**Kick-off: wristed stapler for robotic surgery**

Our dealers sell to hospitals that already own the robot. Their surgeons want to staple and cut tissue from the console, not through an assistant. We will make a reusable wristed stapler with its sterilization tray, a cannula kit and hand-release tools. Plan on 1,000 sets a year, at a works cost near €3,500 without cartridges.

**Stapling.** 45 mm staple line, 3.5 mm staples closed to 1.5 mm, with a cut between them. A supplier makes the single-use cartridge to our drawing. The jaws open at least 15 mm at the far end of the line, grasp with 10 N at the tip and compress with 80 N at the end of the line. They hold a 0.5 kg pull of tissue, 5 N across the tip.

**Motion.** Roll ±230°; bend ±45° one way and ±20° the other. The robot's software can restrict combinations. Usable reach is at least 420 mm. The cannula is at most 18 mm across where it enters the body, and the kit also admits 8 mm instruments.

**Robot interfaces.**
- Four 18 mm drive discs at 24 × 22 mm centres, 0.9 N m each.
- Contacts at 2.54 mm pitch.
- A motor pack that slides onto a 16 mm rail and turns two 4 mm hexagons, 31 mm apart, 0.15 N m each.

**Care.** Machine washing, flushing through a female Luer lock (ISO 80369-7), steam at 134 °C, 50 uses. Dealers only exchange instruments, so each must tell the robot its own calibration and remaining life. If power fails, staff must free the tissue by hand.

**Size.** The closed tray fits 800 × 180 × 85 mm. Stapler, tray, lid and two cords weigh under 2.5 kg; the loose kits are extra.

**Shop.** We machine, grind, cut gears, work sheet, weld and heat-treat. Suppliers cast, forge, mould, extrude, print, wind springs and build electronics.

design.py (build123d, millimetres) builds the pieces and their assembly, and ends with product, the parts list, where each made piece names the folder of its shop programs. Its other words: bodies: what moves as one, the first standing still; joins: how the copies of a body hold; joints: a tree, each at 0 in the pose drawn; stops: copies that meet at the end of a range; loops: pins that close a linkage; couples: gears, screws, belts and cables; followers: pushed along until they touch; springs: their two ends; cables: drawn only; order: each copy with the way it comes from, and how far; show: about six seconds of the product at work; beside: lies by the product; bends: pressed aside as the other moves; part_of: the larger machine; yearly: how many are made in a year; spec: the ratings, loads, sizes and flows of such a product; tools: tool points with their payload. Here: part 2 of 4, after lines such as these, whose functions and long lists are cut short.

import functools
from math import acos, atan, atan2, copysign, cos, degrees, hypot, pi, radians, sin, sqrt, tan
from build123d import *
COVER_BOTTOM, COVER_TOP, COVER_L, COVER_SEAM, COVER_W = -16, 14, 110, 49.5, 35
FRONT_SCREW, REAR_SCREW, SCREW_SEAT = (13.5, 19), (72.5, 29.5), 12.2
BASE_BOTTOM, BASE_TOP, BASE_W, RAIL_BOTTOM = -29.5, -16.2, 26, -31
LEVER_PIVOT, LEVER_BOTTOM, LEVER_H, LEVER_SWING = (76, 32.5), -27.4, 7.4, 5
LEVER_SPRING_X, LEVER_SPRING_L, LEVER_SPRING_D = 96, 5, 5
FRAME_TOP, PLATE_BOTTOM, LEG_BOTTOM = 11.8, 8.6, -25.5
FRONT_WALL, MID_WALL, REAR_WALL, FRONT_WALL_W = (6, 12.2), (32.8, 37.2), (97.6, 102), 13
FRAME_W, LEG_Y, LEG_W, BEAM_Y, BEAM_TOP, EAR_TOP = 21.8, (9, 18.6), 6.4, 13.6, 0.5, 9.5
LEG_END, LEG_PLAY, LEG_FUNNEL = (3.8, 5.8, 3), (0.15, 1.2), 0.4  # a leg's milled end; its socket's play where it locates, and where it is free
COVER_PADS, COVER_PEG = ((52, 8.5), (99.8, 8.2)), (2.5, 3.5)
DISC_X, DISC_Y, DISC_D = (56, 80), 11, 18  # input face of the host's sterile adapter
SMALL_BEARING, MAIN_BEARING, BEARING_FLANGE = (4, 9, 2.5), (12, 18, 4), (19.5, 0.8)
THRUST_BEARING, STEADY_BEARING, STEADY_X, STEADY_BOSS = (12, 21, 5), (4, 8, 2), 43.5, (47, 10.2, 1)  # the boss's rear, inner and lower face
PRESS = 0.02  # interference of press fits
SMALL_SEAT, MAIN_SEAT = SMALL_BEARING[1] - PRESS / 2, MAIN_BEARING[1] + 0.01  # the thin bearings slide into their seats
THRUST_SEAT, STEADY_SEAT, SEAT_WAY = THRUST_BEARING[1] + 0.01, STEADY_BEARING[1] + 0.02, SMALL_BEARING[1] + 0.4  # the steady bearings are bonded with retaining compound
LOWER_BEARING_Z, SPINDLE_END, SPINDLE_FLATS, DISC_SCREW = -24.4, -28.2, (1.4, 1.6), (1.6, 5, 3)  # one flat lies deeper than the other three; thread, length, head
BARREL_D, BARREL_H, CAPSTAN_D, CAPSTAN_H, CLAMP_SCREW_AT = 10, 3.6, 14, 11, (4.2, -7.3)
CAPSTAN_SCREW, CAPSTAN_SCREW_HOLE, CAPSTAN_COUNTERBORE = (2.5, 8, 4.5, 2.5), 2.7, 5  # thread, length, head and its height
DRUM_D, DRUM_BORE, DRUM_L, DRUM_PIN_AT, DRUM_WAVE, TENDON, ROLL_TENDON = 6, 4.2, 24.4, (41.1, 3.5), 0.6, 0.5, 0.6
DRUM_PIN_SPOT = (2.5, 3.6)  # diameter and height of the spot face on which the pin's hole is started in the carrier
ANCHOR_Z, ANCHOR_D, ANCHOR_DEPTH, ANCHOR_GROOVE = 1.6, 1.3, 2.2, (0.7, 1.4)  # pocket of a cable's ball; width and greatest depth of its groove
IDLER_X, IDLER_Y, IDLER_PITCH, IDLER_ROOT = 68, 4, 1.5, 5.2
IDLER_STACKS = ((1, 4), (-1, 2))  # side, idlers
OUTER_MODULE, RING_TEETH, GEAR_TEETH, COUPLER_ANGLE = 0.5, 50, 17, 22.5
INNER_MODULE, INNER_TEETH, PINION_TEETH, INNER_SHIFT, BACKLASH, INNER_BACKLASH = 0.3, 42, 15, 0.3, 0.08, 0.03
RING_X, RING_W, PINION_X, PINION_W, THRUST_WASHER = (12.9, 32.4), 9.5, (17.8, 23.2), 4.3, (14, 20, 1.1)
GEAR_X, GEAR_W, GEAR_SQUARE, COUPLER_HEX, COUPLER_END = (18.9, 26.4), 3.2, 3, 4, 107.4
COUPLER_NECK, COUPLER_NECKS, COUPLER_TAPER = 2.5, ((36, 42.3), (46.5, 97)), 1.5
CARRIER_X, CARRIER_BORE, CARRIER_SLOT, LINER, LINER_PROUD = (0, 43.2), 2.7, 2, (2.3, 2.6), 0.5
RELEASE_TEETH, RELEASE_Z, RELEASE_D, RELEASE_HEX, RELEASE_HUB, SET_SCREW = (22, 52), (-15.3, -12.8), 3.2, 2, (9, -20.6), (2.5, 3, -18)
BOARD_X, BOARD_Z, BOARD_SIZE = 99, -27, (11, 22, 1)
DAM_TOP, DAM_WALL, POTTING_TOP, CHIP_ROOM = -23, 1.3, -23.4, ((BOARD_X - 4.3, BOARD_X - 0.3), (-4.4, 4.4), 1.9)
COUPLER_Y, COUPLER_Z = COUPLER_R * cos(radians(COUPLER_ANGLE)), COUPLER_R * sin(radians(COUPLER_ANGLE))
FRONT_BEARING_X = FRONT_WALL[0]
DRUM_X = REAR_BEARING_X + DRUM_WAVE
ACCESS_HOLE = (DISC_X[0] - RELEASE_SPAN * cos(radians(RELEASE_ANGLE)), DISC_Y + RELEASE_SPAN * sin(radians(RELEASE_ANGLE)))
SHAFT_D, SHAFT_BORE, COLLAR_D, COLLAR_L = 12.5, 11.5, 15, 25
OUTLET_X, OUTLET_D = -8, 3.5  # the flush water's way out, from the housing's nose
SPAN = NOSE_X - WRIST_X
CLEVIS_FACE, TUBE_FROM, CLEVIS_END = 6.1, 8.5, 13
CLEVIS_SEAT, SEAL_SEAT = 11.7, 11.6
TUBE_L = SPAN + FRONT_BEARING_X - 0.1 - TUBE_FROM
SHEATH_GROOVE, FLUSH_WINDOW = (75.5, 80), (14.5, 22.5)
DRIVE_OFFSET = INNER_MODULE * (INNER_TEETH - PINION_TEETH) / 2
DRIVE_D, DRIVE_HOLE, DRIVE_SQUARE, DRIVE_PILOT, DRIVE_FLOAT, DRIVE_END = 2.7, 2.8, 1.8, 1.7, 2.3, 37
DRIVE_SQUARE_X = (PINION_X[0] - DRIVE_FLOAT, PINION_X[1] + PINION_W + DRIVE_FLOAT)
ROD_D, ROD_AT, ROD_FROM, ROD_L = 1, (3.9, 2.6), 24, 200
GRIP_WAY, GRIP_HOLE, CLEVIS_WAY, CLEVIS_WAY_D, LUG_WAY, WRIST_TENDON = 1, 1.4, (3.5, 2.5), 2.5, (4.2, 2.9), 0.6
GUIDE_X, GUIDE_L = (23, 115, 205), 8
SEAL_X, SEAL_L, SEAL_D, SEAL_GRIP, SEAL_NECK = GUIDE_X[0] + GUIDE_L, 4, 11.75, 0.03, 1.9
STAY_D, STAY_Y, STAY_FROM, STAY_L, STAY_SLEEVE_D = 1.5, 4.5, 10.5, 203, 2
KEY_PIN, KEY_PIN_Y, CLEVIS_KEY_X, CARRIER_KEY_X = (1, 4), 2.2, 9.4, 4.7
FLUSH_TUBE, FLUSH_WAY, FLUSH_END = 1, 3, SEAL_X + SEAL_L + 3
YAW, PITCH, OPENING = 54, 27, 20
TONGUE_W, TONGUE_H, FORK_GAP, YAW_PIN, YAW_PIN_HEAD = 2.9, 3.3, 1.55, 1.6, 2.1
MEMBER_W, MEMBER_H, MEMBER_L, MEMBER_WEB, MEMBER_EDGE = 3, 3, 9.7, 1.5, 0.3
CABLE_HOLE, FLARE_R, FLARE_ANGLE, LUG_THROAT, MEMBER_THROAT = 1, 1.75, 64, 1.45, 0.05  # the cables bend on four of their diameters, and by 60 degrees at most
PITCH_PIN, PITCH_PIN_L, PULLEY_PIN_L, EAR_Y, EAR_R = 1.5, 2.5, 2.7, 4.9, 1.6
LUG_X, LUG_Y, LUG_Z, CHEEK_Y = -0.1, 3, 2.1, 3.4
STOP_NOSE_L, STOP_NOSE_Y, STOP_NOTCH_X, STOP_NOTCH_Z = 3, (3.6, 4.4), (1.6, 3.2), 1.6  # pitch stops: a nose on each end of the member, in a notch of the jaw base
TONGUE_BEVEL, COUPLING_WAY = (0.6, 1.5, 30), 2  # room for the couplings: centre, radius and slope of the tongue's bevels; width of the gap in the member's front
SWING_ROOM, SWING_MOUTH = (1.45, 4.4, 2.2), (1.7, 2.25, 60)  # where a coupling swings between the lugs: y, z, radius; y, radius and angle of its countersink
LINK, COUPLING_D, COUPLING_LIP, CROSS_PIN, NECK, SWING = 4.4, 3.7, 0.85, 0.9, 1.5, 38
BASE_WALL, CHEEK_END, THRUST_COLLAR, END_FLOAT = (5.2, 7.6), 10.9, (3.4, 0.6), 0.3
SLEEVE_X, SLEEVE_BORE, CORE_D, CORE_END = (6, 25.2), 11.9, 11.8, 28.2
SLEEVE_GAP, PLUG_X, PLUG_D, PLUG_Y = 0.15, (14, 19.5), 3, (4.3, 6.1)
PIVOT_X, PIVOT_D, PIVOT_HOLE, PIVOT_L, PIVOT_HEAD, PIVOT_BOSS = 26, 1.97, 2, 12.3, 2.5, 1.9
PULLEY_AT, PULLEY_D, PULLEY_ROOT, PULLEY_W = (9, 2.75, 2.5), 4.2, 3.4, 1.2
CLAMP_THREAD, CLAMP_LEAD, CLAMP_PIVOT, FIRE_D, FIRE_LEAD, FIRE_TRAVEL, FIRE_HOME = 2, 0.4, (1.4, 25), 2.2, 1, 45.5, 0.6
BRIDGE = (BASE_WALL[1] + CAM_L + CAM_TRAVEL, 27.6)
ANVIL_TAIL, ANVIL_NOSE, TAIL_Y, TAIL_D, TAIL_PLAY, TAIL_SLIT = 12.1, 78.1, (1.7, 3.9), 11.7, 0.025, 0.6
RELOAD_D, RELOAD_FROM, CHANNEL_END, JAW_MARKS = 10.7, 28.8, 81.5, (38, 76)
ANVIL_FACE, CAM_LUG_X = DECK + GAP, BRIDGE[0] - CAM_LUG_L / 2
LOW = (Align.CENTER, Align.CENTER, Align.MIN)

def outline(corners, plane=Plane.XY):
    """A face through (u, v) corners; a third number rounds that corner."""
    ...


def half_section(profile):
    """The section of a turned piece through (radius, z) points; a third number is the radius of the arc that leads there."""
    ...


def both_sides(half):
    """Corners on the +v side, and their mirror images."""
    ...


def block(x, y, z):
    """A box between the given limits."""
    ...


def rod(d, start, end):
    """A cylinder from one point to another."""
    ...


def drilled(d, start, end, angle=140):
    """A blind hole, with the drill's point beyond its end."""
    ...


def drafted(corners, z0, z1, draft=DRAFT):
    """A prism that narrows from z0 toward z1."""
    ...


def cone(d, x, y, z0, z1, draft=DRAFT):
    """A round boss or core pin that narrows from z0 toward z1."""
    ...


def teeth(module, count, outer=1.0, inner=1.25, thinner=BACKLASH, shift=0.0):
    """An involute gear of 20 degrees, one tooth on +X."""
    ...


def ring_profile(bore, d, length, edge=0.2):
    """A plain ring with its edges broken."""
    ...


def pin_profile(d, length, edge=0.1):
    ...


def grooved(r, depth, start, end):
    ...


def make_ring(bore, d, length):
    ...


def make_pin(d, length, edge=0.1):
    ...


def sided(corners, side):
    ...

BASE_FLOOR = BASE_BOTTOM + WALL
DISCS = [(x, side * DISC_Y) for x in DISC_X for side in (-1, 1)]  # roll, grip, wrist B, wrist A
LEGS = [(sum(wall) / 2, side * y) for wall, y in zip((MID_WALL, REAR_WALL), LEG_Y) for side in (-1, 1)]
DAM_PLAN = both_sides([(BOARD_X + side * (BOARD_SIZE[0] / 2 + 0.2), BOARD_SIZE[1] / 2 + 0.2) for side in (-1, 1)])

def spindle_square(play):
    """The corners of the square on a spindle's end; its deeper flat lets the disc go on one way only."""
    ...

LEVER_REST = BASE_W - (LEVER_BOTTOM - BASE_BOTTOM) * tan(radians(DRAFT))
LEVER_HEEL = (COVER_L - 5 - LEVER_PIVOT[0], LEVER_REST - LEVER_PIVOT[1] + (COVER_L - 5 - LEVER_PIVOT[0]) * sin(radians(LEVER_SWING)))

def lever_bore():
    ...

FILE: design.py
def make_release_lever(side):
    """Pressing the ribbed pad swings the barb out of the adapter. Built about its pivot, z = 0 at half height."""
    nose = LEVER_REST - LEVER_PIVOT[1]
    ribs = [point for x in (29.5, 33.5, 37.5) for point in ((x + 1.6, 3.6), (x + 1.4, 5), (x + 0.2, 5), (x, 3.6))][::-1]
    plan = [(-27, 2), (-27, nose), (-23.5, nose), (-23.5, -1.5, 1), (23.5, -1.5, 2), (26, -0.2), (LEVER_HEEL[0] - 1.5, -0.2), (LEVER_HEEL[0] - 1.4, LEVER_HEEL[1] + 0.1),
            LEVER_HEEL, (LEVER_HEEL[0] + 0.1, -0.2), (45.5, -0.2, 1), (45.5, 8.5, 0.8), (42.5, 8.5, 0.8), (42, 3.6)]
    plan += sorted(ribs, reverse=True) + [(27, 3.6), (25.5, 2)]
    with BuildPart() as lever:
        for way in (-1, 1):
            add(drafted(sided(plan, side), 0, way * LEVER_H / 2, 0.6))
            add(cone(8.6, 0, 0, 0, way * LEVER_H / 2, 0.6))
        add(drafted(sided([(-26.8, nose + 2.6), (-24.4, nose + 0.3), (-23.6, nose + 0.3), (-23.6, nose + 4), (-26.8, nose + 4)], side), -LEVER_H / 2, RAIL_BOTTOM - LEVER_BOTTOM - LEVER_H / 2 + 0.3, 5))  # barb with its lead-in
        add(rod(3.4, (LEVER_SPRING_X - LEVER_PIVOT[0], -side, 0), (LEVER_SPRING_X - LEVER_PIVOT[0], -3.6 * side, 0)))  # spring peg
        add(lever_bore(), mode=Mode.SUBTRACT)
    return lever.part


def make_left_release_lever():
    return make_release_lever(-1)


def make_right_release_lever():
    return make_release_lever(1)


IDLER_BOSSES = [(IDLER_X, side * IDLER_Y, count * IDLER_PITCH / 2 + 0.1) for side, count in IDLER_STACKS]


def shaft_core():
    return rod(MAIN_BEARING[1] - 2, (-20, 0, 0), (MID_WALL[1], 0, 0))


def frame_casting(stock=0.0):
    """The frame as cast, with the shaft's two seats cored."""
    with BuildPart(mode=Mode.PRIVATE) as frame:
        add(block((FRONT_WALL[0] - stock, FRONT_WALL[1]), (-FRONT_WALL_W, FRONT_WALL_W), (-FRONT_WALL_W, FRAME_TOP)))
        add(block(MID_WALL, (-FRAME_W, FRAME_W), (-12.3, FRAME_TOP)))
        add(block(REAR_WALL, (-FRAME_W, FRAME_W), (-5, FRAME_TOP)))
        with BuildSketch(Plane.XY.offset(PLATE_BOTTOM)):
            add(outline(both_sides([(MID_WALL[1], 14), (43, 14), (49, 17.5), (REAR_WALL[0], 17.5)])))
            add(outline(both_sides([(MID_WALL[1], 8), (48, 8, 3)])), mode=Mode.SUBTRACT)
            add(outline(both_sides([(87, 12, 3), (REAR_WALL[0] - 2, 12, 3)])), mode=Mode.SUBTRACT)
        extrude(amount=FRAME_TOP - PLATE_BOTTOM)
        for side in (-1, 1):
            beam = [(FRONT_WALL[0], 10), (FRONT_WALL[0], 16), (FRONT_SCREW[0] - 2, FRONT_SCREW[1] + 2.6, 2), (FRONT_SCREW[0] + 2.6, FRONT_SCREW[1] + 2.6, 2),
                    (20, BEAM_Y + 3.8, 2), (MID_WALL[0], BEAM_Y + 3.8), (MID_WALL[0], BEAM_Y), (FRONT_WALL[1], BEAM_Y), (FRONT_WALL[1], 10)]
            extrude(outline(sided(beam, side), Plane.XY.offset(BEAM_TOP)), -7)
            end, inner, bottom = STEADY_BOSS
            add(block((MID_WALL[1], end), (side * inner, side * FRAME_W), (bottom, FRAME_TOP)))  # carries a coupler's second bearing, and the release pinion's head
            x, y = REAR_SCREW
            add(block((x - 2.4, x + 2.4), (side * 17, side * 24), (PLATE_BOTTOM, FRAME_TOP)))
            extrude(outline(sided([(x - 2.4, 20.5), (x + 2.4, 20.5), (x + 2.4, y + 2.4, 2), (x - 2.4, y + 2.4, 2)], side), Plane.XY.offset(EAR_TOP)), -3.2)
            for wall, y in zip((MID_WALL, REAR_WALL), LEG_Y):
                add(block(wall, (side * (y - LEG_W / 2), side * (y + LEG_W / 2)), (LEG_BOTTOM - stock, 0)))
        add([rod(6, (x, y, z - stock), (x, y, PLATE_BOTTOM)) for x, y, z in IDLER_BOSSES])
        add(shaft_core(), mode=Mode.SUBTRACT)
    return frame.part


def make_frame():
    """The cables' pull goes into the shoulder of the front wall. Each coupler shaft has two bearings close behind its overhung gear, bored in line from the front."""
    d, width, steady_end = SMALL_SEAT, SMALL_BEARING[2], STEADY_X + STEADY_BEARING[2]
    with BuildPart() as frame:
        add(frame_casting())
        holes = [rod(THRUST_SEAT, (0, 0, 0), (FRONT_BEARING_X + THRUST_BEARING[2], 0, 0)), rod(MAIN_SEAT + 0.2, (0, 0, 0), (FRONT_WALL[1], 0, 0)),
                 rod(MAIN_SEAT, (MID_WALL[0], 0, 0), (MID_WALL[1], 0, 0)), rod(5.6, (REAR_WALL[0], 0, 0), (REAR_WALL[1], 0, 0))]
        for side in (-1, 1):
            y, z = side * COUPLER_Y, COUPLER_Z
            holes += [rod(size, (MID_WALL[0], y, z), (end, y, z)) for size, end in ((d, MID_WALL[0] + width), (STEADY_BEARING[1] + 0.2, STEADY_X - 0.3), (STEADY_SEAT, steady_end))]
            holes.append(drilled(6.5, (MID_WALL[0], y, z), (STEADY_BOSS[0] + 0.2, y, z)))
            holes.append(rod(SEAT_WAY, (0, y, z), (FRONT_WALL[1], y, z)))  # lets the boring bar past the front wall
            holes += [rod(size, (REAR_WALL[1], y, z), (end, y, z)) for size, end in ((d, REAR_WALL[1] - width), (7, REAR_WALL[1] - width - 0.3), (4.3, REAR_WALL[0]))]
            holes.append(rod(RELEASE_D + 0.1, (ACCESS_HOLE[0], side * ACCESS_HOLE[1], 0), (ACCESS_HOLE[0], side * ACCESS_HOLE[1], FRAME_TOP)))  # the release pinion's, and a drain opposite
            holes += [rod(2, (x, side * y, -8), (x, side * y, EAR_TOP)) for x, y in (FRONT_SCREW, REAR_SCREW)]  # M2
            x, y = COVER_PADS[1]
            holes.append(drilled(COVER_PEG[0] + 0.05, (x, side * y, FRAME_TOP), (x, side * y, FRAME_TOP - COVER_PEG[1] - 0.5)))
        for x, y in DISCS:
            holes += [rod(d, (x, y, PLATE_BOTTOM), (x, y, PLATE_BOTTOM + width)), rod(7, (x, y, PLATE_BOTTOM), (x, y, FRAME_TOP))]
        holes += [rod(3, (x, y, z), (x, y, FRAME_TOP)) for x, y, z in IDLER_BOSSES]
        for x, y in LEGS:  # M2.5
            holes += [rod(2.5, (x, y, LEG_BOTTOM), (x, y, LEG_BOTTOM + 5.5)), drilled(2.05, (x, y, LEG_BOTTOM), (x, y, LEG_BOTTOM + 7))]
        add(holes, mode=Mode.SUBTRACT)
        with BuildSketch(Plane.XY.offset(LEG_BOTTOM)):  # the legs' ends are milled with the spindles' seats
            with Locations(*LEGS):
                Rectangle(2 * LEG_END[0], 2 * LEG_END[1])
                Rectangle(*LEG_END[:2], mode=Mode.SUBTRACT)
        extrude(amount=LEG_END[2], mode=Mode.SUBTRACT)
    return frame.part


SPINDLE_CLIP_Z = LOWER_BEARING_Z + SMALL_BEARING[2]
SPINDLE_TOP = PLATE_BOTTOM + SMALL_BEARING[2]
SPINDLE_PROFILE = [(0, SPINDLE_END), (1.7, SPINDLE_END), (1.995, SPINDLE_END + 0.3), (1.995, SPINDLE_CLIP_Z), (1.6, SPINDLE_CLIP_Z), (1.6, SPINDLE_CLIP_Z + 0.65), (1.995, SPINDLE_CLIP_Z + 0.65),
                   (1.995, 0), (BARREL_D / 2, 0), (BARREL_D / 2, BARREL_H), (5.7, BARREL_H), (5.7, BARREL_H + 0.6), (2.3, BARREL_H + 0.6), (2.3, PLATE_BOTTOM - 0.3), (1.995, PLATE_BOTTOM - 0.3),
                   (1.995, SPINDLE_TOP - 0.3), (1.7, SPINDLE_TOP), (0, SPINDLE_TOP)]
CAPSTAN_PROFILE = [(2.3, 0), (BARREL_D / 2, 0), (BARREL_D / 2, -BARREL_H), (CAPSTAN_D / 2, -BARREL_H), (CAPSTAN_D / 2, 0.3 - CAPSTAN_H),
                   (CAPSTAN_D / 2 - 0.3, -CAPSTAN_H), (2.3, -CAPSTAN_H), (2.005, 0.3 - CAPSTAN_H), (2.005, -0.3)]
CAPSTAN_SEAT, CAPSTAN_SLIT, SLIT_END = 2.5, 0.6, -5.3
DISC_THREAD = DISC_SCREW[1] - 0.5
SET_SCREW_FLAT = (1.6, SET_SCREW[2] - 1.8, SET_SCREW[2] + 1.8)


def anchor(z):
    """The keyhole of a cable's end on +x: the ball drops into the pocket, and the cable leaves by a narrower groove that runs out round the barrel."""
    (width, depth), r = ANCHOR_GROOVE, BARREL_D / 2
    groove = rod(BARREL_D + 1, (0, 0, z - width / 2), (0, 0, z + width / 2)) - rod(BARREL_D - depth + 0.1, (-depth / 2, 0, z - 1), (-depth / 2, 0, z + 1))
    return [*groove.solids(), drilled(ANCHOR_D, (r, 0, z), (r - ANCHOR_DEPTH, 0, z))]


def make_spindle():
    """Input spindle with the fixed half of its capstan."""
    with BuildPart() as spindle:
        revolve(half_section(SPINDLE_PROFILE), Axis.Z)
        with BuildSketch(Plane.XY.offset(SPINDLE_END)):
            Circle(3)
            add(outline(spindle_square(0)), mode=Mode.SUBTRACT)
        extrude(amount=LOWER_BEARING_Z - SPINDLE_END, mode=Mode.SUBTRACT)
        add(block((SET_SCREW_FLAT[0], 3), (-3, 3), SET_SCREW_FLAT[1:]), mode=Mode.SUBTRACT)
        add([rod(DISC_SCREW[0], (0, 0, SPINDLE_END), (0, 0, SPINDLE_END + DISC_THREAD)), drilled(1.25, (0, 0, SPINDLE_END), (0, 0, SPINDLE_END + DISC_THREAD + 1))], mode=Mode.SUBTRACT)  # M1.6
        add(anchor(ANCHOR_Z), mode=Mode.SUBTRACT)
    return spindle.part


def make_capstan():
    """The split half: turned to tension the cable, then clamped; the slit runs past the bore and leaves a hinge.
    Bright-drawn 303 bar, as the spindle."""
    x, z = CLAMP_SCREW_AT
    with BuildPart() as capstan:
        revolve(half_section(CAPSTAN_PROFILE), Axis.Z)
        add(block((SLIT_END, CAPSTAN_D), (-CAPSTAN_SLIT / 2, CAPSTAN_SLIT / 2), (-CAPSTAN_H, 0)), mode=Mode.SUBTRACT)
        add([rod(CAPSTAN_COUNTERBORE, (x, CAPSTAN_SEAT, z), (x, 8, z)), rod(CAPSTAN_SCREW_HOLE, (x, 0, z), (x, 8, z)), rod(CAPSTAN_SCREW[0], (x, -8, z), (x, 0, z))], mode=Mode.SUBTRACT)  # M2.5
        add(anchor(-ANCHOR_Z), rotation=(0, 0, 90), mode=Mode.SUBTRACT)
    return capstan.part


RELEASE_TIPS = [OUTER_MODULE * (count + 2) / 2 for count in RELEASE_TEETH]
RELEASE_TOP, RELEASE_SOCKET = FRAME_TOP - 0.2, 3
RELEASE_PINION_PROFILE = [(0, BASE_FLOOR), (RELEASE_D / 2 - 0.3, BASE_FLOOR), (RELEASE_D / 2, BASE_FLOOR + 0.3), (RELEASE_D / 2, RELEASE_Z[0]), (RELEASE_TIPS[0], RELEASE_Z[0]),
                          (RELEASE_TIPS[0], RELEASE_Z[1]), (RELEASE_D / 2, RELEASE_Z[1]), (RELEASE_D / 2, RELEASE_TOP - 0.15), (RELEASE_D / 2 - 0.15, RELEASE_TOP), (0, RELEASE_TOP)]
RELEASE_GEAR_PROFILE = [(2.015, RELEASE_HUB[1]), (RELEASE_HUB[0] / 2, RELEASE_HUB[1]), (RELEASE_HUB[0] / 2, RELEASE_Z[0]), (RELEASE_TIPS[1], RELEASE_Z[0]),
                        (RELEASE_TIPS[1], RELEASE_Z[1]), (2.015, RELEASE_Z[1])]


def release_wheel(profile, count):
    """A turned blank with teeth in its flange."""
    with BuildPart(mode=Mode.PRIVATE) as wheel:
        revolve(half_section([(min(r, OUTER_MODULE * (count - 4) / 2), z) for r, z in profile]), Axis.Z)
        with BuildSketch(Plane.XY.offset(RELEASE_Z[0])):
            add(teeth(OUTER_MODULE, count))
            Circle(2.5, mode=Mode.SUBTRACT)
        extrude(amount=RELEASE_Z[1] - RELEASE_Z[0])
    return wheel.part


def make_release_pinion():
    """Once the wrench has run the cam back, the key turns this pinion through the cover's hole, and so opens the jaws.."""
    with BuildPart() as pinion:
        add(release_wheel(RELEASE_PINION_PROFILE, RELEASE_TEETH[0]))
        with BuildSketch(Plane.XY.offset(RELEASE_TOP)):
            RegularPolygon(RELEASE_HEX / 2 + 0.025, 6, major_radius=False)
        extrude(amount=-RELEASE_SOCKET, mode=Mode.SUBTRACT)
        add(drilled(RELEASE_HEX, (0, 0, RELEASE_TOP), (0, 0, RELEASE_TOP - RELEASE_SOCKET - 1.5)), mode=Mode.SUBTRACT)
    return pinion.part


def make_release_gear():
    """On the grip input's spindle."""
    with BuildPart() as gear:
        add(release_wheel(RELEASE_GEAR_PROFILE, RELEASE_TEETH[1]))
        add(rod(SET_SCREW[0], (0, 0, SET_SCREW[2]), (RELEASE_HUB[0], 0, SET_SCREW[2])), mode=Mode.SUBTRACT)  # M2.5
    return gear.part


def sheave(bore, root, d, width, flange):
    """The profile of a flanged pulley."""
    return [(bore / 2, 0), (d / 2, 0), (d / 2, flange), (root / 2, flange), (root / 2, width - flange), (d / 2, width - flange), (d / 2, width), (bore / 2, width)]


IDLER_PROFILE = sheave(3.1, IDLER_ROOT, 6.4, IDLER_PITCH - 0.05, 0.4)
IDLER_PIN_R = (3 + PRESS) / 2
IDLER_PIN_PROFILE = [(0, -0.8), (2.1, -0.8), (2.3, -0.6), (2.3, 0), (IDLER_PIN_R, 0), (IDLER_PIN_R, 11.1), (1.25, 11.5), (0, 11.5)]


def make_idler():
    """Turns one cable into the drum."""
    with BuildPart() as idler:
        revolve(half_section(IDLER_PROFILE), Axis.Z)
    return idler.part


def make_idler_pin():
    with BuildPart() as pin:
        revolve(half_section(IDLER_PIN_PROFILE), Axis.Z)
    return pin.part


RING_D = OUTER_MODULE * (RING_TEETH + 2)
RING_BORE = INNER_MODULE * (INNER_TEETH - 2 + 2 * INNER_SHIFT)
RING_PHASE = (90 + COUPLER_ANGLE) % (360 / RING_TEETH)
RING_RECESS = (THRUST_WASHER[1] / 2 + 0.05, RING_W - (THRUST_WASHER[2] + 2 * RING_W - RING_X[1] + RING_X[0]) / 2)
RING_PROFILE = [(9.3, 0), (RING_D / 2, 0), (RING_D / 2, RING_W), (RING_RECESS[0], RING_W), RING_RECESS, (RING_BORE / 2, RING_RECESS[1]), (RING_BORE / 2, 4.4),
                (8.2, 4.4), (8.2, MAIN_BEARING[2]), (MAIN_SEAT / 2, MAIN_BEARING[2]), (MAIN_SEAT / 2, 0.3)]


def ring_gaps():
    """What the broach takes out of a ring gear."""
    return teeth(INNER_MODULE, INNER_TEETH, 1.25, 1, -INNER_BACKLASH, INNER_SHIFT).rotate(Axis.Z, -RING_PHASE)


def make_ring_gear():
    """Takes a coupler's turn into the rolling shaft."""
    with BuildPart() as ring:
        extrude(teeth(OUTER_MODULE, RING_TEETH), RING_W)
        revolve(half_section([(0, 0), RING_PROFILE[0], *RING_PROFILE[:6:-1], (0, 4.4)]), Axis.Z, mode=Mode.SUBTRACT)
        add(rod(2 * RING_RECESS[0], (0, 0, RING_RECESS[1]), (0, 0, RING_W)), mode=Mode.SUBTRACT)
        extrude(ring_gaps(), RING_W, mode=Mode.SUBTRACT)
    return ring.part


def make_thrust_washer():
    return make_ring(*THRUST_WASHER)


PINION_SQUARE = DRIVE_SQUARE + 0.05


def make_pinion():
    """Its square hole lets the drive shaft slide as the wrist bends."""
    with BuildPart() as pinion:
        extrude(teeth(INNER_MODULE, PINION_TEETH, thinner=INNER_BACKLASH, shift=INNER_SHIFT), PINION_W - 0.1)
        Box(PINION_SQUARE, PINION_SQUARE, PINION_W, align=LOW, mode=Mode.SUBTRACT)
    return pinion.part


GEAR_HUB = 6.6


def make_coupler_gear():
    with BuildPart() as gear:
        extrude(teeth(OUTER_MODULE, GEAR_TEETH), GEAR_W)
        Cylinder(GEAR_HUB / 2, GEAR_X[1] - GEAR_X[0], align=LOW)
        Box(GEAR_SQUARE + 0.05, GEAR_SQUARE + 0.05, 20, mode=Mode.SUBTRACT)
    return gear.part


COUPLER_FROM = GEAR_X[0] - 1.6
COUPLER_CLIP, COUPLER_JOURNAL = GEAR_X[0] - 0.7, 1.995
COUPLER_SLEEVE = (4.05, 5.4, MID_WALL[0] - GEAR_X[1] - 0.1)  # bore, diameter, length
COUPLER_PROFILE = [(0, COUPLER_FROM), (1.7, COUPLER_FROM), (COUPLER_JOURNAL, COUPLER_FROM + 0.3), *grooved(COUPLER_JOURNAL, COUPLER_JOURNAL - 1.15, COUPLER_CLIP, COUPLER_CLIP + 0.65),
                   *[point for a, b in COUPLER_NECKS for point in ((COUPLER_JOURNAL, a), (COUPLER_NECK / 2, a + COUPLER_TAPER), (COUPLER_NECK / 2, b - COUPLER_TAPER), (COUPLER_JOURNAL, b))],
                   (COUPLER_JOURNAL, REAR_WALL[1] + 0.05), (2.6, REAR_WALL[1] + 0.05), (2.6, COUPLER_END - 0.8), (1.8, COUPLER_END), (0, COUPLER_END)]


def make_coupler_shaft():
    """The motor pack, or the release wrench, turns its hexagon."""
    with BuildPart() as shaft:
        revolve(half_section(COUPLER_PROFILE), Axis.Z)
        with BuildSketch(Plane.XY.offset(GEAR_X[1] + 0.05)):
            Circle(3)
            Rectangle(GEAR_SQUARE, GEAR_SQUARE, mode=Mode.SUBTRACT)
        extrude(amount=-12, mode=Mode.SUBTRACT)
        with BuildSketch(Plane.XY.offset(REAR_WALL[1] + 1)):
            Circle(4)
            RegularPolygon(COUPLER_HEX / 2, 6, major_radius=False, mode=Mode.SUBTRACT)
        extrude(amount=6, mode=Mode.SUBTRACT)
    return shaft.part


def make_coupler_sleeve():
    """Spaces the gear from its bearing, and is bonded on the shaft with retaining compound.."""
    return make_ring(*COUPLER_SLEEVE)


SPACER = (12.1, 13.8, RING_X[0] - FRONT_BEARING_X - THRUST_BEARING[2])  # bore, diameter, length


def make_bearing_spacer():
    return make_ring(*SPACER)


PORT_MOUTH, PORT_SEAT, LUER_L = COUPLER_END - REAR_WALL[1], REAR_WALL[0] - REAR_WALL[1], 7.5
PORT_BORE = FLUSH_TUBE + 0.1  # the tube is bonded in it
LUER_D, LUER_LUG = 6.5, (7.8, 3.4, 1)  # across the lugs, their width and their length
PORT_PROFILE = [(PORT_BORE / 2, PORT_SEAT - 3), (1, PORT_SEAT - 3), (1, PORT_SEAT), (2.5, PORT_SEAT), (2.825, PORT_SEAT + 0.4), (2.825, 0), (LUER_D / 2, 0),
                (LUER_D / 2, PORT_MOUTH - LUER_LUG[2]), (LUER_LUG[0] / 2, PORT_MOUTH - LUER_LUG[2]), (LUER_LUG[0] / 2, PORT_MOUTH - 0.3), (LUER_LUG[0] / 2 - 0.3, PORT_MOUTH),
                (2.15, PORT_MOUTH), (2.15 - 0.03 * LUER_L, PORT_MOUTH - LUER_L), (PORT_BORE / 2, PORT_MOUTH - LUER_L)]

def make_flush_port():
    """Female Luer lock with two lugs, 6% taper (ISO 80369-7)."""
    with BuildPart() as port:
        revolve(half_section(PORT_PROFILE), Axis.Z)
        with BuildSketch(Plane.XY.offset(PORT_MOUTH)):
            Circle(LUER_LUG[0])
            Circle(LUER_D / 2, mode=Mode.SUBTRACT)
            Rectangle(2 * LUER_LUG[0] + 1, LUER_LUG[1], mode=Mode.SUBTRACT)
        extrude(amount=-LUER_LUG[2] - 0.5, mode=Mode.SUBTRACT)
    return port.part


def make_memory_board():
    with BuildPart() as board:
        Box(*BOARD_SIZE, align=LOW)
    return board.part


def make_potting():
    """Poured into the dam, it seals the board against washing and steam."""
    x, y, height = CHIP_ROOM
    with BuildPart() as potting:
        add(drafted(DAM_PLAN, DAM_TOP, BOARD_Z))
        add(block((0, COVER_L), (-BASE_W, BASE_W), (BOARD_Z + BOARD_SIZE[2], POTTING_TOP)), mode=Mode.INTERSECT)
        add(block(x, y, (BOARD_Z, BOARD_Z + BOARD_SIZE[2] + height)), mode=Mode.SUBTRACT)
    return potting.part


TUBE_STEPS = [x - TUBE_FROM for x in (FLUSH_WINDOW[1] + 0.5, SEAL_X + SEAL_L + 1)]  # the seal passes mouth and window in the wider bore, and a taper leads it into its seat
TUBE_PROFILE = [(CLEVIS_SEAT / 2 + 0.1, 0), (SHAFT_D / 2, 0), *grooved(SHAFT_D / 2, 0.15, *[x - TUBE_FROM for x in SHEATH_GROOVE]), (SHAFT_D / 2, TUBE_L), (SHAFT_BORE / 2, TUBE_L),
                (SHAFT_BORE / 2, TUBE_STEPS[1] + 1), (SEAL_SEAT / 2, TUBE_STEPS[1]), (SEAL_SEAT / 2, TUBE_STEPS[0] + 1), (CLEVIS_SEAT / 2, TUBE_STEPS[0]), (CLEVIS_SEAT / 2, 0.3)]
TUBE_OUTLET, COLLAR_OUTLET = SPAN + OUTLET_X - TUBE_FROM, FRONT_BEARING_X - OUTLET_X
COLLAR_PROFILE, WINDOW_W = ring_profile(SHAFT_D + 0.05, COLLAR_D, COLLAR_L, 0.25), 2.5


KEY_SLOTS = ((0, CLEVIS_KEY_X - TUBE_FROM), (TUBE_L, SPAN + CARRIER_KEY_X - TUBE_FROM))


def make_main_tube():
    """A slot in each end clocks the clevis and the carrier by their key pins. The window is the flush port of the soiled end, ahead of the seal;
    the rest is flushed from behind the seal, and drains by two outlets through the collar."""
    with BuildPart() as tube:
        revolve(half_section(TUBE_PROFILE), Axis.Z)
        with BuildSketch(Plane.YZ.offset(-SHAFT_D)):
            with Locations((0, sum(FLUSH_WINDOW) / 2 - TUBE_FROM)):
                SlotOverall(FLUSH_WINDOW[1] - FLUSH_WINDOW[0], WINDOW_W, rotation=90)
        extrude(amount=SHAFT_D, mode=Mode.SUBTRACT)
        with BuildSketch(Plane.XZ):
            for end, pin in KEY_SLOTS:
                SlotCenterPoint((0, end), (0, pin + 0.1 * (1 if pin > end else -1)), KEY_PIN[0] + 0.05)
        extrude(amount=-SHAFT_D, mode=Mode.SUBTRACT)
        add(rod(OUTLET_D, (0, -SHAFT_D, TUBE_OUTLET), (0, SHAFT_D, TUBE_OUTLET)), mode=Mode.SUBTRACT)
    return tube.part


def make_collar():
    with BuildPart() as collar:
        revolve(half_section(COLLAR_PROFILE), Axis.Z)
        add(rod(OUTLET_D, (0, -COLLAR_D, COLLAR_OUTLET), (0, COLLAR_D, COLLAR_OUTLET)), mode=Mode.SUBTRACT)
    return collar.part


SPIGOT_R, SPIGOT_END = SHAFT_BORE / 2 - 0.025, FRONT_BEARING_X - 0.1
CARRIER_PROFILE = [(CARRIER_BORE / 2 + 0.3, CARRIER_X[0]), (SPIGOT_R - 0.15, CARRIER_X[0]), (SPIGOT_R, CARRIER_X[0] + 0.5), (SPIGOT_R, SPIGOT_END),
                   (5.995, SPIGOT_END), (5.995, CARRIER_X[1] - 0.3), (5.7, CARRIER_X[1]), (CARRIER_BORE / 2 + 0.3, CARRIER_X[1]),
                   (CARRIER_BORE / 2, CARRIER_X[1] - 0.3), (CARRIER_BORE / 2, CARRIER_X[0] + 0.3)]
JOURNAL_END, POCKET_FLOOR = DRIVE_SQUARE_X[1] + DRIVE_FLOAT, DRIVE_OFFSET - INNER_MODULE * (PINION_TEETH / 2 + 1 + INNER_SHIFT) - 0.3


def make_carrier():
    """The shaft's journal. Each drive shaft runs in it on a round journal ahead of its pinion and a round pilot behind."""
    x, y = DRUM_PIN_AT
    with BuildPart() as carrier:
        revolve(half_section(CARRIER_PROFILE), Axis.Z)
        for side, z in zip((-1, 1), PINION_X):
            line = lambda along_it: (side * DRIVE_OFFSET, 0, along_it)
            add([drilled(DRIVE_D + 0.05, line(0), line(JOURNAL_END)), rod(DRIVE_PILOT + 0.05, line(0), line(CARRIER_X[1]))], mode=Mode.SUBTRACT)
            add(block((side * POCKET_FLOOR, side * 7), (-7, 7), (z, z + PINION_W)), mode=Mode.SUBTRACT)
            add(block((side * DRIVE_OFFSET, side * 7), (-CARRIER_SLOT / 2, CARRIER_SLOT / 2), (0, SPIGOT_END)), mode=Mode.SUBTRACT)  # the spigot has no wall to spare here
        add([rod(2, (-7, y, x), (7, y, x)), rod(DRUM_PIN_SPOT[0], (-7, y, x), (-DRUM_PIN_SPOT[1], y, x)), drilled(KEY_PIN[0], (0, 7, CARRIER_KEY_X), (0, KEY_PIN_Y, CARRIER_KEY_X))], mode=Mode.SUBTRACT)
    return carrier.part


DRUM_SOCKET, DRUM_TAIL, DRUM_ANCHOR = CARRIER_X[1] - DRUM_X + 0.1, 10.6, DISC_X[0] - DRUM_X
DRUM_PROFILE = [(6.3, 0), (7.25, 0), (7.25, DRUM_SOCKET + 1.5), (3.7, DRUM_TAIL - 0.8), (3.7, DRUM_TAIL), (DRUM_D / 2, DRUM_TAIL), (DRUM_D / 2, DRUM_L - 0.8), (3.7, DRUM_L - 0.8), (3.7, DRUM_L),
                (DRUM_BORE / 2 + 0.35, DRUM_L), (DRUM_BORE / 2, DRUM_L - 2.5), (DRUM_BORE / 2, DRUM_SOCKET), (6.01, DRUM_SOCKET), (6.01, 0.3)]


def make_roll_drum():
    """The roll cable winds on its tail both ways from a ball at its middle."""
    x, y = DRUM_PIN_AT
    with BuildPart() as drum:
        revolve(half_section(DRUM_PROFILE), Axis.Z)
        add([rod(2, (-8, y, x - DRUM_X), (8, y, x - DRUM_X)), rod(ANCHOR_D, (-4, 0, DRUM_ANCHOR), (0, 0, DRUM_ANCHOR))], mode=Mode.SUBTRACT)
    return drum.part


QUADRANTS = [(1, 1), (-1, -1), (-1, 1), (1, -1)]  # (y, z): two diagonal pairs


def shaft_ways(drive, pull_rod, stay):
    """(x, y, diameter) of the holes for drive shafts, rods and stays."""
    return ([(side * DRIVE_OFFSET, 0, drive) for side in (-1, 1)] + [(z * ROD_AT[1], y * ROD_AT[0], pull_rod) for y, z in QUADRANTS]
            + [(0, side * STAY_Y, stay) for side in (-1, 1)])


def make_plug(d, length, edge, holes):
    with BuildPart() as plug:
        Cylinder(d / 2, length, align=LOW)
        chamfer(plug.edges().filter_by(GeomType.CIRCLE), edge)
        add([rod(size, (x, y, 0), (x, y, length)) for x, y, size in holes], mode=Mode.SUBTRACT)
    return plug.part


GUIDE_D, GUIDE_EDGE, GUIDE_SLOT, SEAL_EDGE = SHAFT_BORE - 0.05, 0.15, 2, 0.3
GUIDE_HOLES = [*shaft_ways(DRIVE_HOLE, ROD_D + 0.1, STAY_D - 0.05), (0, 0, FLUSH_WAY)]


def make_guide():
    """Keeps rods and drive shafts from buckling and whirling. It is tight on the two stays, which clock it and space it before the tube slides over.
    The drive shafts' holes are slotted to the rim, and drain there."""
    with BuildPart() as guide:
        add(make_plug(GUIDE_D, GUIDE_L, GUIDE_EDGE, GUIDE_HOLES))
        add([block((side * DRIVE_OFFSET, side * GUIDE_D), (-GUIDE_SLOT / 2, GUIDE_SLOT / 2), (0, GUIDE_L)) for side in (-1, 1)], mode=Mode.SUBTRACT)
    return guide.part


def make_gas_seal():
    """Keeps the insufflation gas from leaking up the shaft. The drive shafts are necked where they spin in it, and its webs there are squeezed by 10%.
    The flush tube ends just behind it, so that the water washes what the rods carry through, and runs back up the whole shaft.."""
    holes = [*shaft_ways(SEAL_NECK, ROD_D, STAY_D), *[(0, side * GRIP_WAY, TENDON) for side in (-1, 1)]]
    return make_plug(SEAL_D, SEAL_L, SEAL_EDGE, [(x, y, d - SEAL_GRIP) for x, y, d in holes])


def make_stay():
    with BuildPart() as stay:
        Cylinder(STAY_D / 2, STAY_L, align=LOW)
    return stay.part


STAY_SLEEVE_L = GUIDE_X[0] - CLEVIS_END


def make_stay_sleeve():
    """Props the first guide and the seal on the clevis."""
    return make_ring(STAY_D + 0.1, STAY_SLEEVE_D, STAY_SLEEVE_L)


def make_pull_rod():
    """Hypodermic tube, crimped on cable at both ends.."""
    return make_ring(WRIST_TENDON, ROD_D, ROD_L)


NECK_R, NECK_END = 0.6, 2.4


def ball_end():
    """Profile of a universal joint's ball, centred on z = 0, and of its neck toward +z."""
    r, waist = DRIVE_D / 2, NECK / 2
    centre = sqrt((r + NECK_R) ** 2 - (waist + NECK_R) ** 2)
    share = r / (r + NECK_R)
    return [(0, -r), (r, 0, -r), ((waist + NECK_R) * share, centre * share, -r), (waist, centre, NECK_R), (waist, NECK_END - NECK_R), (waist + NECK_R, NECK_END, NECK_R)]


BALL_SLOT, SLOT_SWING = CROSS_PIN + 0.1, SWING + 2


def ball_slot():
    """The waisted slot in which the cross pin swings: its driving flanks are flat, and its ends round."""
    y, z = 2 * cos(radians(SLOT_SWING)), 2 * sin(radians(SLOT_SWING))
    fans = [Solid.extrude(outline([(0, 0), (side * y, z), (side * y, -z)], Plane.YZ.offset(-BALL_SLOT / 2)), (BALL_SLOT, 0, 0)) for side in (-1, 1)]
    return [*fans, *[rod(BALL_SLOT - 0.02, (0, -y, -side * z), (0, y, side * z)) for side in (-1, 1)]]


DRIVE_L, SQUARE_FROM, SQUARE_TO = (SPAN + x - LINK / 2 for x in (DRIVE_END, *DRIVE_SQUARE_X))
SEAL_RUN = (SEAL_X - DRIVE_FLOAT - 0.3 - LINK / 2, SEAL_X + SEAL_L + DRIVE_FLOAT + 0.3 - LINK / 2)
SEAL_JOURNAL = [(DRIVE_D / 2, SEAL_RUN[0] - 1), (SEAL_NECK / 2, SEAL_RUN[0]), (SEAL_NECK / 2, SEAL_RUN[1]), (DRIVE_D / 2, SEAL_RUN[1] + 1)]
DRIVE_PROFILE = [*ball_end(), *SEAL_JOURNAL, (DRIVE_D / 2, SQUARE_TO - 0.5), (DRIVE_PILOT / 2, SQUARE_TO), (DRIVE_PILOT / 2, DRIVE_L - 0.4), (DRIVE_PILOT / 2 - 0.4, DRIVE_L), (0, DRIVE_L)]


def make_drive_shaft():
    with BuildPart() as shaft:
        revolve(half_section(DRIVE_PROFILE), Axis.Z)
        add(ball_slot(), mode=Mode.SUBTRACT)
        with BuildSketch(Plane.XY.offset(SQUARE_FROM)):
            Circle(2)
            Rectangle(DRIVE_SQUARE, DRIVE_SQUARE, mode=Mode.SUBTRACT)
        extrude(amount=SQUARE_TO - SQUARE_FROM, mode=Mode.SUBTRACT)
    return shaft.part


# ---- Wrist ----
COUPLING_L, COUPLING_MOUTH = LINK + 2 * COUPLING_LIP, 0.3
COUPLING_PROFILE = [(DRIVE_HOLE / 2 + COUPLING_MOUTH, -COUPLING_L / 2), (COUPLING_D / 2, -COUPLING_L / 2), (COUPLING_D / 2, COUPLING_L / 2),
                    (DRIVE_HOLE / 2 + COUPLING_MOUTH, COUPLING_L / 2), (DRIVE_HOLE / 2, COUPLING_L / 2 - COUPLING_MOUTH), (DRIVE_HOLE / 2, COUPLING_MOUTH - COUPLING_L / 2)]


def make_coupling():
    """Its mouths are countersunk, so that the necks swing far enough for yaw and pitch together."""
    with BuildPart() as coupling:
        revolve(half_section(COUPLING_PROFILE), Axis.Z)
        add([rod(CROSS_PIN + 0.05, (0, -2, z), (0, 2, z)) for z in (-LINK / 2, LINK / 2)], mode=Mode.SUBTRACT)
    return coupling.part


CROSS_PIN_L, YAW_PIN_L = 3.6, TONGUE_H - 0.1


def make_cross_pin():
    return make_pin(CROSS_PIN, CROSS_PIN_L, 0.05)


def make_pitch_pin():
    return make_pin(PITCH_PIN, PITCH_PIN_L)


def rivet_profile(d, length, head, riveted=True):
    """Countersunk at both ends; before riveting, the lower end stands proud by the volume of its head."""
    r, h, rise = d / 2, length / 2, (head - d) / 2
    tail = h + rise * (rise / r + (rise / r) ** 2 / 3)
    return [*([(0, -h), (r + rise, -h), (r, rise - h)] if riveted else [(0, -tail), (r, -tail)]), (r, h - rise), (r + rise, h), (0, h)]


YAW_RIVET, ANVIL_RIVET = (YAW_PIN, YAW_PIN_L, YAW_PIN_HEAD - TONGUE_H + YAW_PIN_L), (PIVOT_D, PIVOT_L, PIVOT_HEAD - SHAFT_D + PIVOT_L)


def make_yaw_pin():
    """A solid rivet of bright-drawn 304 wire (EN 10088-3, 2H: 400 MPa proof stress, 25% elongation), which ties the clevis's two tines together."""
    with BuildPart() as pin:
        revolve(half_section(rivet_profile(*YAW_RIVET)), Axis.Z)
    return pin.part


def along(profile):
    """The solid that a (radius, x) profile sweeps about X."""
    return revolve(half_section(profile), Axis.Z, mode=Mode.PRIVATE).rotate(Axis.Y, 90)


def flare_point(angle):
    """(radius, height over the throat) of a trumpet's wall, where it has turned by that angle."""
    return CABLE_HOLE / 2 + FLARE_R * (1 - cos(radians(angle))), FLARE_R * sin(radians(angle))


def flare(throat, behind):
    """A cable hole that runs that far behind its throat, and opens toward -x in a trumpet."""
    r, rim = flare_point(FLARE_ANGLE)
    return along([(0, -behind), (CABLE_HOLE / 2, -behind), (CABLE_HOLE / 2, 0), (r, rim, FLARE_R), (r, rim + 2), (0, rim + 2)]).rotate(Axis.Z, 180).moved(Pos(throat))


CLEVIS_R = CLEVIS_SEAT / 2 + 0.025
CLEVIS_PROFILE = [(0, -TONGUE_W / 2), (2.2, -TONGUE_W / 2), (2.2, CLEVIS_FACE), (SHAFT_D / 2 - 0.3, CLEVIS_FACE), (SHAFT_D / 2, CLEVIS_FACE + 0.3),
                  (SHAFT_D / 2, TUBE_FROM), (CLEVIS_R, TUBE_FROM), (CLEVIS_R, CLEVIS_END - 0.3), (CLEVIS_R - 0.3, CLEVIS_END), (0, CLEVIS_END)]
FORK_END = 4.8
CLEVIS_HOLES = ([((CLEVIS_FACE, 0, side * DRIVE_OFFSET), DRIVE_HOLE) for side in (-1, 1)] + [((CLEVIS_FACE, y * CLEVIS_WAY[0], z * CLEVIS_WAY[1]), CLEVIS_WAY_D) for y, z in QUADRANTS]
                + [((FORK_END, side * GRIP_WAY, 0), GRIP_HOLE) for side in (-1, 1)])


def make_clevis():
    """Pressed and keyed into the shaft's end, where the cables' pull keeps it; its forked tongue carries the yaw pin,
    and the grip cables leave it inside the fork. The wrist cables run from rod to lug without touching it, and so keep their levers at full yaw. +x points to the housing."""
    r, h, (centre, edge, slope) = TONGUE_W / 2, TONGUE_H / 2, TONGUE_BEVEL
    with BuildPart() as clevis:
        add(along([(0, CLEVIS_FACE), *CLEVIS_PROFILE[3:]]))
        with BuildSketch():
            Circle(r)
            Rectangle(CLEVIS_FACE, TONGUE_W, align=(Align.MIN, Align.CENTER))
        extrude(amount=h, both=True)
        for side in (-1, 1):  # bevels round the tongue's end clear the couplings in pitch, at any yaw
            bevel = outline([(centre - edge, side * h), (centre - edge - 1, side * h), (centre - edge - 1, side * (h - tan(radians(slope))))], Plane.XZ)
            revolve(bevel.rotate(Axis((centre, 0, 0), (0, 0, 1)), -90), Axis((centre, 0, 0), (0, 0, 1)), 180, mode=Mode.SUBTRACT)
            add(cone(YAW_PIN_HEAD, 0, 0, side * h, side * (h - 0.5), 45), mode=Mode.SUBTRACT)
            add(drilled(STAY_D + 0.05, (CLEVIS_END, side * STAY_Y, 0), (STAY_FROM, side * STAY_Y, 0)), mode=Mode.SUBTRACT)
        add([block((-2, FORK_END), (-2, 2), (-FORK_GAP / 2, FORK_GAP / 2)), rod(YAW_PIN, (0, 0, -2), (0, 0, 2))], mode=Mode.SUBTRACT)
        add([rod(d, mouth, (CLEVIS_END, *mouth[1:])) for mouth, d in CLEVIS_HOLES], mode=Mode.SUBTRACT)
        add(drilled(KEY_PIN[0], (CLEVIS_KEY_X, 7, 0), (CLEVIS_KEY_X, KEY_PIN_Y, 0)), mode=Mode.SUBTRACT)
    return clevis.part


def tongue_sweep():
    """What the clevis's tongue sweeps over the member; its two flanks are the yaw stops, and a coupling dips into the gap in its front."""
    with BuildSketch(mode=Mode.PRIVATE) as sweep:
        Circle(TONGUE_W / 2 + 0.1)
        Rectangle(MEMBER_W, COUPLING_WAY, align=(Align.MAX, Align.CENTER))
        for angle in (-YAW, -YAW / 2, 0, YAW / 2, YAW):
            Rectangle(8, TONGUE_W, rotation=angle, align=(Align.MIN, Align.CENTER))
    return sweep.face()


PITCH_HOLE_Y, MEMBER_WAY = 3.6, FLARE_R + CABLE_HOLE / 2


def grip_fan(side):
    """A grip cable's way toward the clevis: a round-bottomed groove in a hub on the yaw axis, and another in a cheek of the same radius beside it.
    What one cable winds onto the hub in yaw, the other gives up, so that their loop keeps its length."""
    with BuildPart(mode=Mode.PRIVATE) as fan:
        add(block((0.2, FLARE_R + 1), (0, side * 2 * MEMBER_WAY), (0.02 - CABLE_HOLE / 2, CABLE_HOLE / 2 - 0.02)))
        for y in (0, side * 2 * MEMBER_WAY):
            add(rod(2 * MEMBER_WAY, (0, y, -1), (0, y, 1)) - Solid.make_torus(MEMBER_WAY, CABLE_HOLE / 2 - 0.01, Plane((0, y, 0))), mode=Mode.SUBTRACT)
    return fan.part


def make_wrist_member():
    """The intermediate member: it yaws in the clevis, and the jaw base pitches on its ends; at full pitch the flanks of its two noses lie flat on the jaw base."""
    flank = [(-x, (STOP_NOTCH_Z - x * sin(radians(PITCH))) / cos(radians(PITCH))) for x in (MEMBER_W / 2, STOP_NOSE_L)]
    with BuildPart() as member:
        add(block((-MEMBER_W / 2, FLARE_R), (-MEMBER_L / 2, MEMBER_L / 2), (-MEMBER_H / 2, MEMBER_H / 2)))
        chamfer(member.edges().filter_by(Axis.X), MEMBER_EDGE)
        for side in (-1, 1):
            extrude(outline(both_sides(flank), Plane.XZ.offset(-side * STOP_NOSE_Y[0])), STOP_NOSE_Y[1] - STOP_NOSE_Y[0], (0, side, 0))
            add(Solid.extrude(tongue_sweep().moved(Pos(0, 0, side * MEMBER_WEB / 2)), (0, 0, side * 2)), mode=Mode.SUBTRACT)
            add([drilled(PITCH_PIN + 0.1, (0, side * MEMBER_L, 0), (0, side * PITCH_HOLE_Y, 0), 118), flare((MEMBER_THROAT, side * MEMBER_WAY, 0), MEMBER_W)], mode=Mode.SUBTRACT)
            add(grip_fan(side), mode=Mode.SUBTRACT)
        add(rod(YAW_PIN + 0.05, (0, 0, -2), (0, 0, 2)), mode=Mode.SUBTRACT)
    return member.part


# ---- Jaws: +x points to the tip ----
JAW_BASE_PROFILE = [(0, -EAR_R), (SHAFT_D / 2, -EAR_R), (SHAFT_D / 2, SLEEVE_X[0] - SLEEVE_GAP), (CORE_D / 2, SLEEVE_X[0] - SLEEVE_GAP), (CORE_D / 2, CHEEK_END), (0, CHEEK_END)]
CRIMP_POCKET_X, PULLEY_WAY, PULLEY_WAY_R, PULLEY_WAY_Z = 3.6, PULLEY_W + 0.1, 8, 0.8
LUG_THROATS = [(LUG_THROAT, y * LUG_WAY[0], z * LUG_WAY[1]) for y, z in QUADRANTS]
SWING_MOUTHS = [(LUG_X, y * SWING_MOUTH[0], z * SWING_ROOM[1]) for y, z in QUADRANTS]


def make_jaw_base():
    """Two ears on the pitch axis, a lug with a trumpet mouth for each wrist cable, and the wall in which both shafts turn.
    Bright-drawn 316 bar (EN 10088-3, 2H: 380 MPa proof stress)."""
    with BuildPart() as base:
        add(along(JAW_BASE_PROFILE))
        with BuildSketch(Plane.XZ):
            add(outline([(-3, -7), (LUG_X, -7), (LUG_X, 7), (-3, 7)]))
            Circle(EAR_R, mode=Mode.SUBTRACT)
            add(outline(both_sides([(-EAR_R * 0.6, EAR_R * 0.8), (LUG_X, EAR_R * 0.8 + (LUG_X + EAR_R * 0.6) * 0.75)])), mode=Mode.SUBTRACT)
        extrude(amount=7, both=True, mode=Mode.SUBTRACT)
        add([block((-3, LUG_X), (-EAR_Y, EAR_Y), (-7, 7)), block((BASE_WALL[1], 20), (-CHEEK_Y, CHEEK_Y), (-7, 7))], mode=Mode.SUBTRACT)
        with BuildSketch(Plane.YZ.offset(BASE_WALL[0])):
            y, z, r = SWING_ROOM
            Rectangle(2 * LUG_Y, 14)
            with Locations((0, z - r + 3), (0, r - z - 3)):
                RectangleRounded(2 * (y + r), 6, r)
        extrude(amount=-8, mode=Mode.SUBTRACT)
        add([Solid.make_cone(SWING_MOUTH[1], 1, (SWING_MOUTH[1] - 1) / tan(radians(SWING_MOUTH[2] / 2)), Plane(mouth, z_dir=(1, 0, 0))) for mouth in SWING_MOUTHS], mode=Mode.SUBTRACT)
        for floor, z in zip(STOP_NOTCH_X, (LUG_Z, STOP_NOTCH_Z)):  # room for the member, and the notch whose walls are the pitch stops
            with BuildSketch(Plane.YZ.offset(floor)):
                RectangleRounded(2 * EAR_Y, 2 * z, 0.5)
            extrude(amount=-5, mode=Mode.SUBTRACT)
        cuts = [rod(PITCH_PIN + 0.05, (0, -7, 0), (0, 7, 0))]
        for side in (-1, 1):
            cuts.append(rod(DRIVE_HOLE, (0, 0, side * DRIVE_OFFSET), (10, 0, side * DRIVE_OFFSET)))
            cuts.append(rod(2 * PULLEY_WAY_R, *[(BASE_WALL[1], side * y, side * (PULLEY_WAY_Z + PULLEY_WAY_R)) for y in (CHEEK_Y - PULLEY_WAY, CHEEK_Y)]))  # way of a grip cable
            cuts.append(rod(PITCH_PIN + 0.05, (PULLEY_AT[0], side * 3, side * PULLEY_AT[2]), (PULLEY_AT[0], side * 7, side * PULLEY_AT[2])))
        cuts += [rod(1.6, (CRIMP_POCKET_X, y / 2, z), (CRIMP_POCKET_X, 2 * y, z)) for _, y, z in LUG_THROATS]  # each cable's ball lies in a pocket that the sleeve leaves open
        add(cuts, mode=Mode.SUBTRACT)
        add([flare(throat, CRIMP_POCKET_X - LUG_THROAT) for throat in LUG_THROATS], mode=Mode.SUBTRACT)
    return base.part


SLEEVE_L, SLEEVE_EAR = CORE_END - SLEEVE_GAP - SLEEVE_X[0], ANVIL_FACE - 0.1


def make_jaw_sleeve():
    """Four welded plugs tie the hardened channel to it, and take the clamp screw's thrust. Its flanks reach on over the anvil's pin, which is swaged flush into them.
    Its ends stand clear of both shoulders: the channel butts on the jaw base's cheeks."""
    z = PIVOT_X - SLEEVE_X[0]
    with BuildPart() as sleeve:
        add(make_ring(SLEEVE_BORE, SHAFT_D, SLEEVE_L))
        add([block((-7, -SLEEVE_EAR), (-7, 7), (SLEEVE_X[1] - SLEEVE_X[0], SLEEVE_L)), rod(PIVOT_HOLE, (0, -7, z), (0, 7, z))], mode=Mode.SUBTRACT)
        add([Solid.make_cone(PIVOT_HEAD / 2, PIVOT_HEAD / 2 - 0.5, 0.5, Plane((0, side * SHAFT_D / 2, z), z_dir=(0, -side, 0))) for side in (-1, 1)], mode=Mode.SUBTRACT)
        add([rod(PLUG_D + 0.05, (0, -7, x - SLEEVE_X[0]), (0, 7, x - SLEEVE_X[0])) for x in PLUG_X], mode=Mode.SUBTRACT)
    return sleeve.part


PLUG_PROFILE = pin_profile(PLUG_D - 0.02, PLUG_Y[1] - PLUG_Y[0], 0.05)


def make_sleeve_plug():
    """Stands in the channel's wall, and is laser-welded all round into the sleeve and dressed flush.."""
    with BuildPart() as plug:
        revolve(half_section(PLUG_PROFILE), Axis.Z)
    return plug.part


def make_anvil_pin():
    with BuildPart() as pin:
        revolve(half_section(rivet_profile(*ANVIL_RIVET)), Axis.Z)
    return pin.part


PULLEY_PROFILE = sheave(PITCH_PIN + 0.1, PULLEY_ROOT, PULLEY_D, PULLEY_W, 0.3)
PULLEY_PIN_PROFILE = [(0, -0.3), (1.1, -0.3), (1.1, 0), (PITCH_PIN / 2, 0), *pin_profile(PITCH_PIN, PULLEY_PIN_L)[3:]]


def make_pulley():
    with BuildPart() as pulley:
        revolve(half_section(PULLEY_PROFILE), Axis.Z)
    return pulley.part


def make_pulley_pin():
    with BuildPart() as pin:
        revolve(half_section(PULLEY_PIN_PROFILE), Axis.Z)
    return pin.part


COLLAR_Z = (BASE_WALL[1] + 0.05 - LINK / 2, BASE_WALL[1] + 0.05 + THRUST_COLLAR[1] - LINK / 2)


def journal(d):
    """Ball, journal and collar of the clamp screw and the fire shaft, down to that diameter; z = 0 at the ball.
    Both go into the jaw base from the tip's side, and the collar bears on its wall."""
    return [*ball_end(), (DRIVE_D / 2, COLLAR_Z[0]), (THRUST_COLLAR[0] / 2, COLLAR_Z[0]), (THRUST_COLLAR[0] / 2, COLLAR_Z[1]), (d / 2, COLLAR_Z[1])]


CLAMP_END, FIRE_END = CLAMP_PIVOT[1] - LINK / 2, RELOAD_FROM + 3.3 - LINK / 2
BLADE_L, BLADE_T, CHISEL = 3.2, 0.8, 0.3
THREAD_Z = (COLLAR_Z[1] + 3 * CLAMP_LEAD, BRIDGE[0] - END_FLOAT - LINK / 2)
CLAMP_PROFILE = [*journal(1.5), (0.75, THREAD_Z[0]), (CLAMP_THREAD / 2, THREAD_Z[0]), (CLAMP_THREAD / 2, THREAD_Z[1] - 0.3), (CLAMP_PIVOT[0] / 2, THREAD_Z[1]),
                 (CLAMP_PIVOT[0] / 2, CLAMP_END - 0.1), (CLAMP_PIVOT[0] / 2 - 0.1, CLAMP_END), (0, CLAMP_END)]
FIRE_PROFILE = [*journal(FIRE_D), (FIRE_D / 2, FIRE_END - 0.2), (FIRE_D / 2 - 0.2, FIRE_END), (0, FIRE_END)]


def make_clamp_screw():
    """The clamping thrust goes through its small end into the channel's bridge, where friction has little lever.."""
    with BuildPart() as screw:
        revolve(half_section(CLAMP_PROFILE), Axis.Z)
        add(ball_slot(), mode=Mode.SUBTRACT)
    return screw.part


def make_fire_shaft():
    """Its chisel-ended blade turns the reload's lead screw, and takes no thrust.."""
    half = BLADE_T / 2
    with BuildPart() as shaft:
        revolve(half_section(FIRE_PROFILE), Axis.Z)
        add(ball_slot(), mode=Mode.SUBTRACT)
        for side in (-1, 1):
            flank = [(half, FIRE_END - BLADE_L), (2, FIRE_END - BLADE_L), (2, FIRE_END), (half - CHISEL, FIRE_END), (half, FIRE_END - CHISEL / tan(radians(30)))]
            extrude(outline([(side * x, z) for x, z in flank], Plane.XZ), 2, both=True, mode=Mode.SUBTRACT)
    return shaft.part


CAM_D, CAM_NUT, CAM_REACH = CORE_D - 0.1, DRIVE_OFFSET - THRUST_COLLAR[0] / 2 - 0.15, TAIL_Y[1] - 0.05
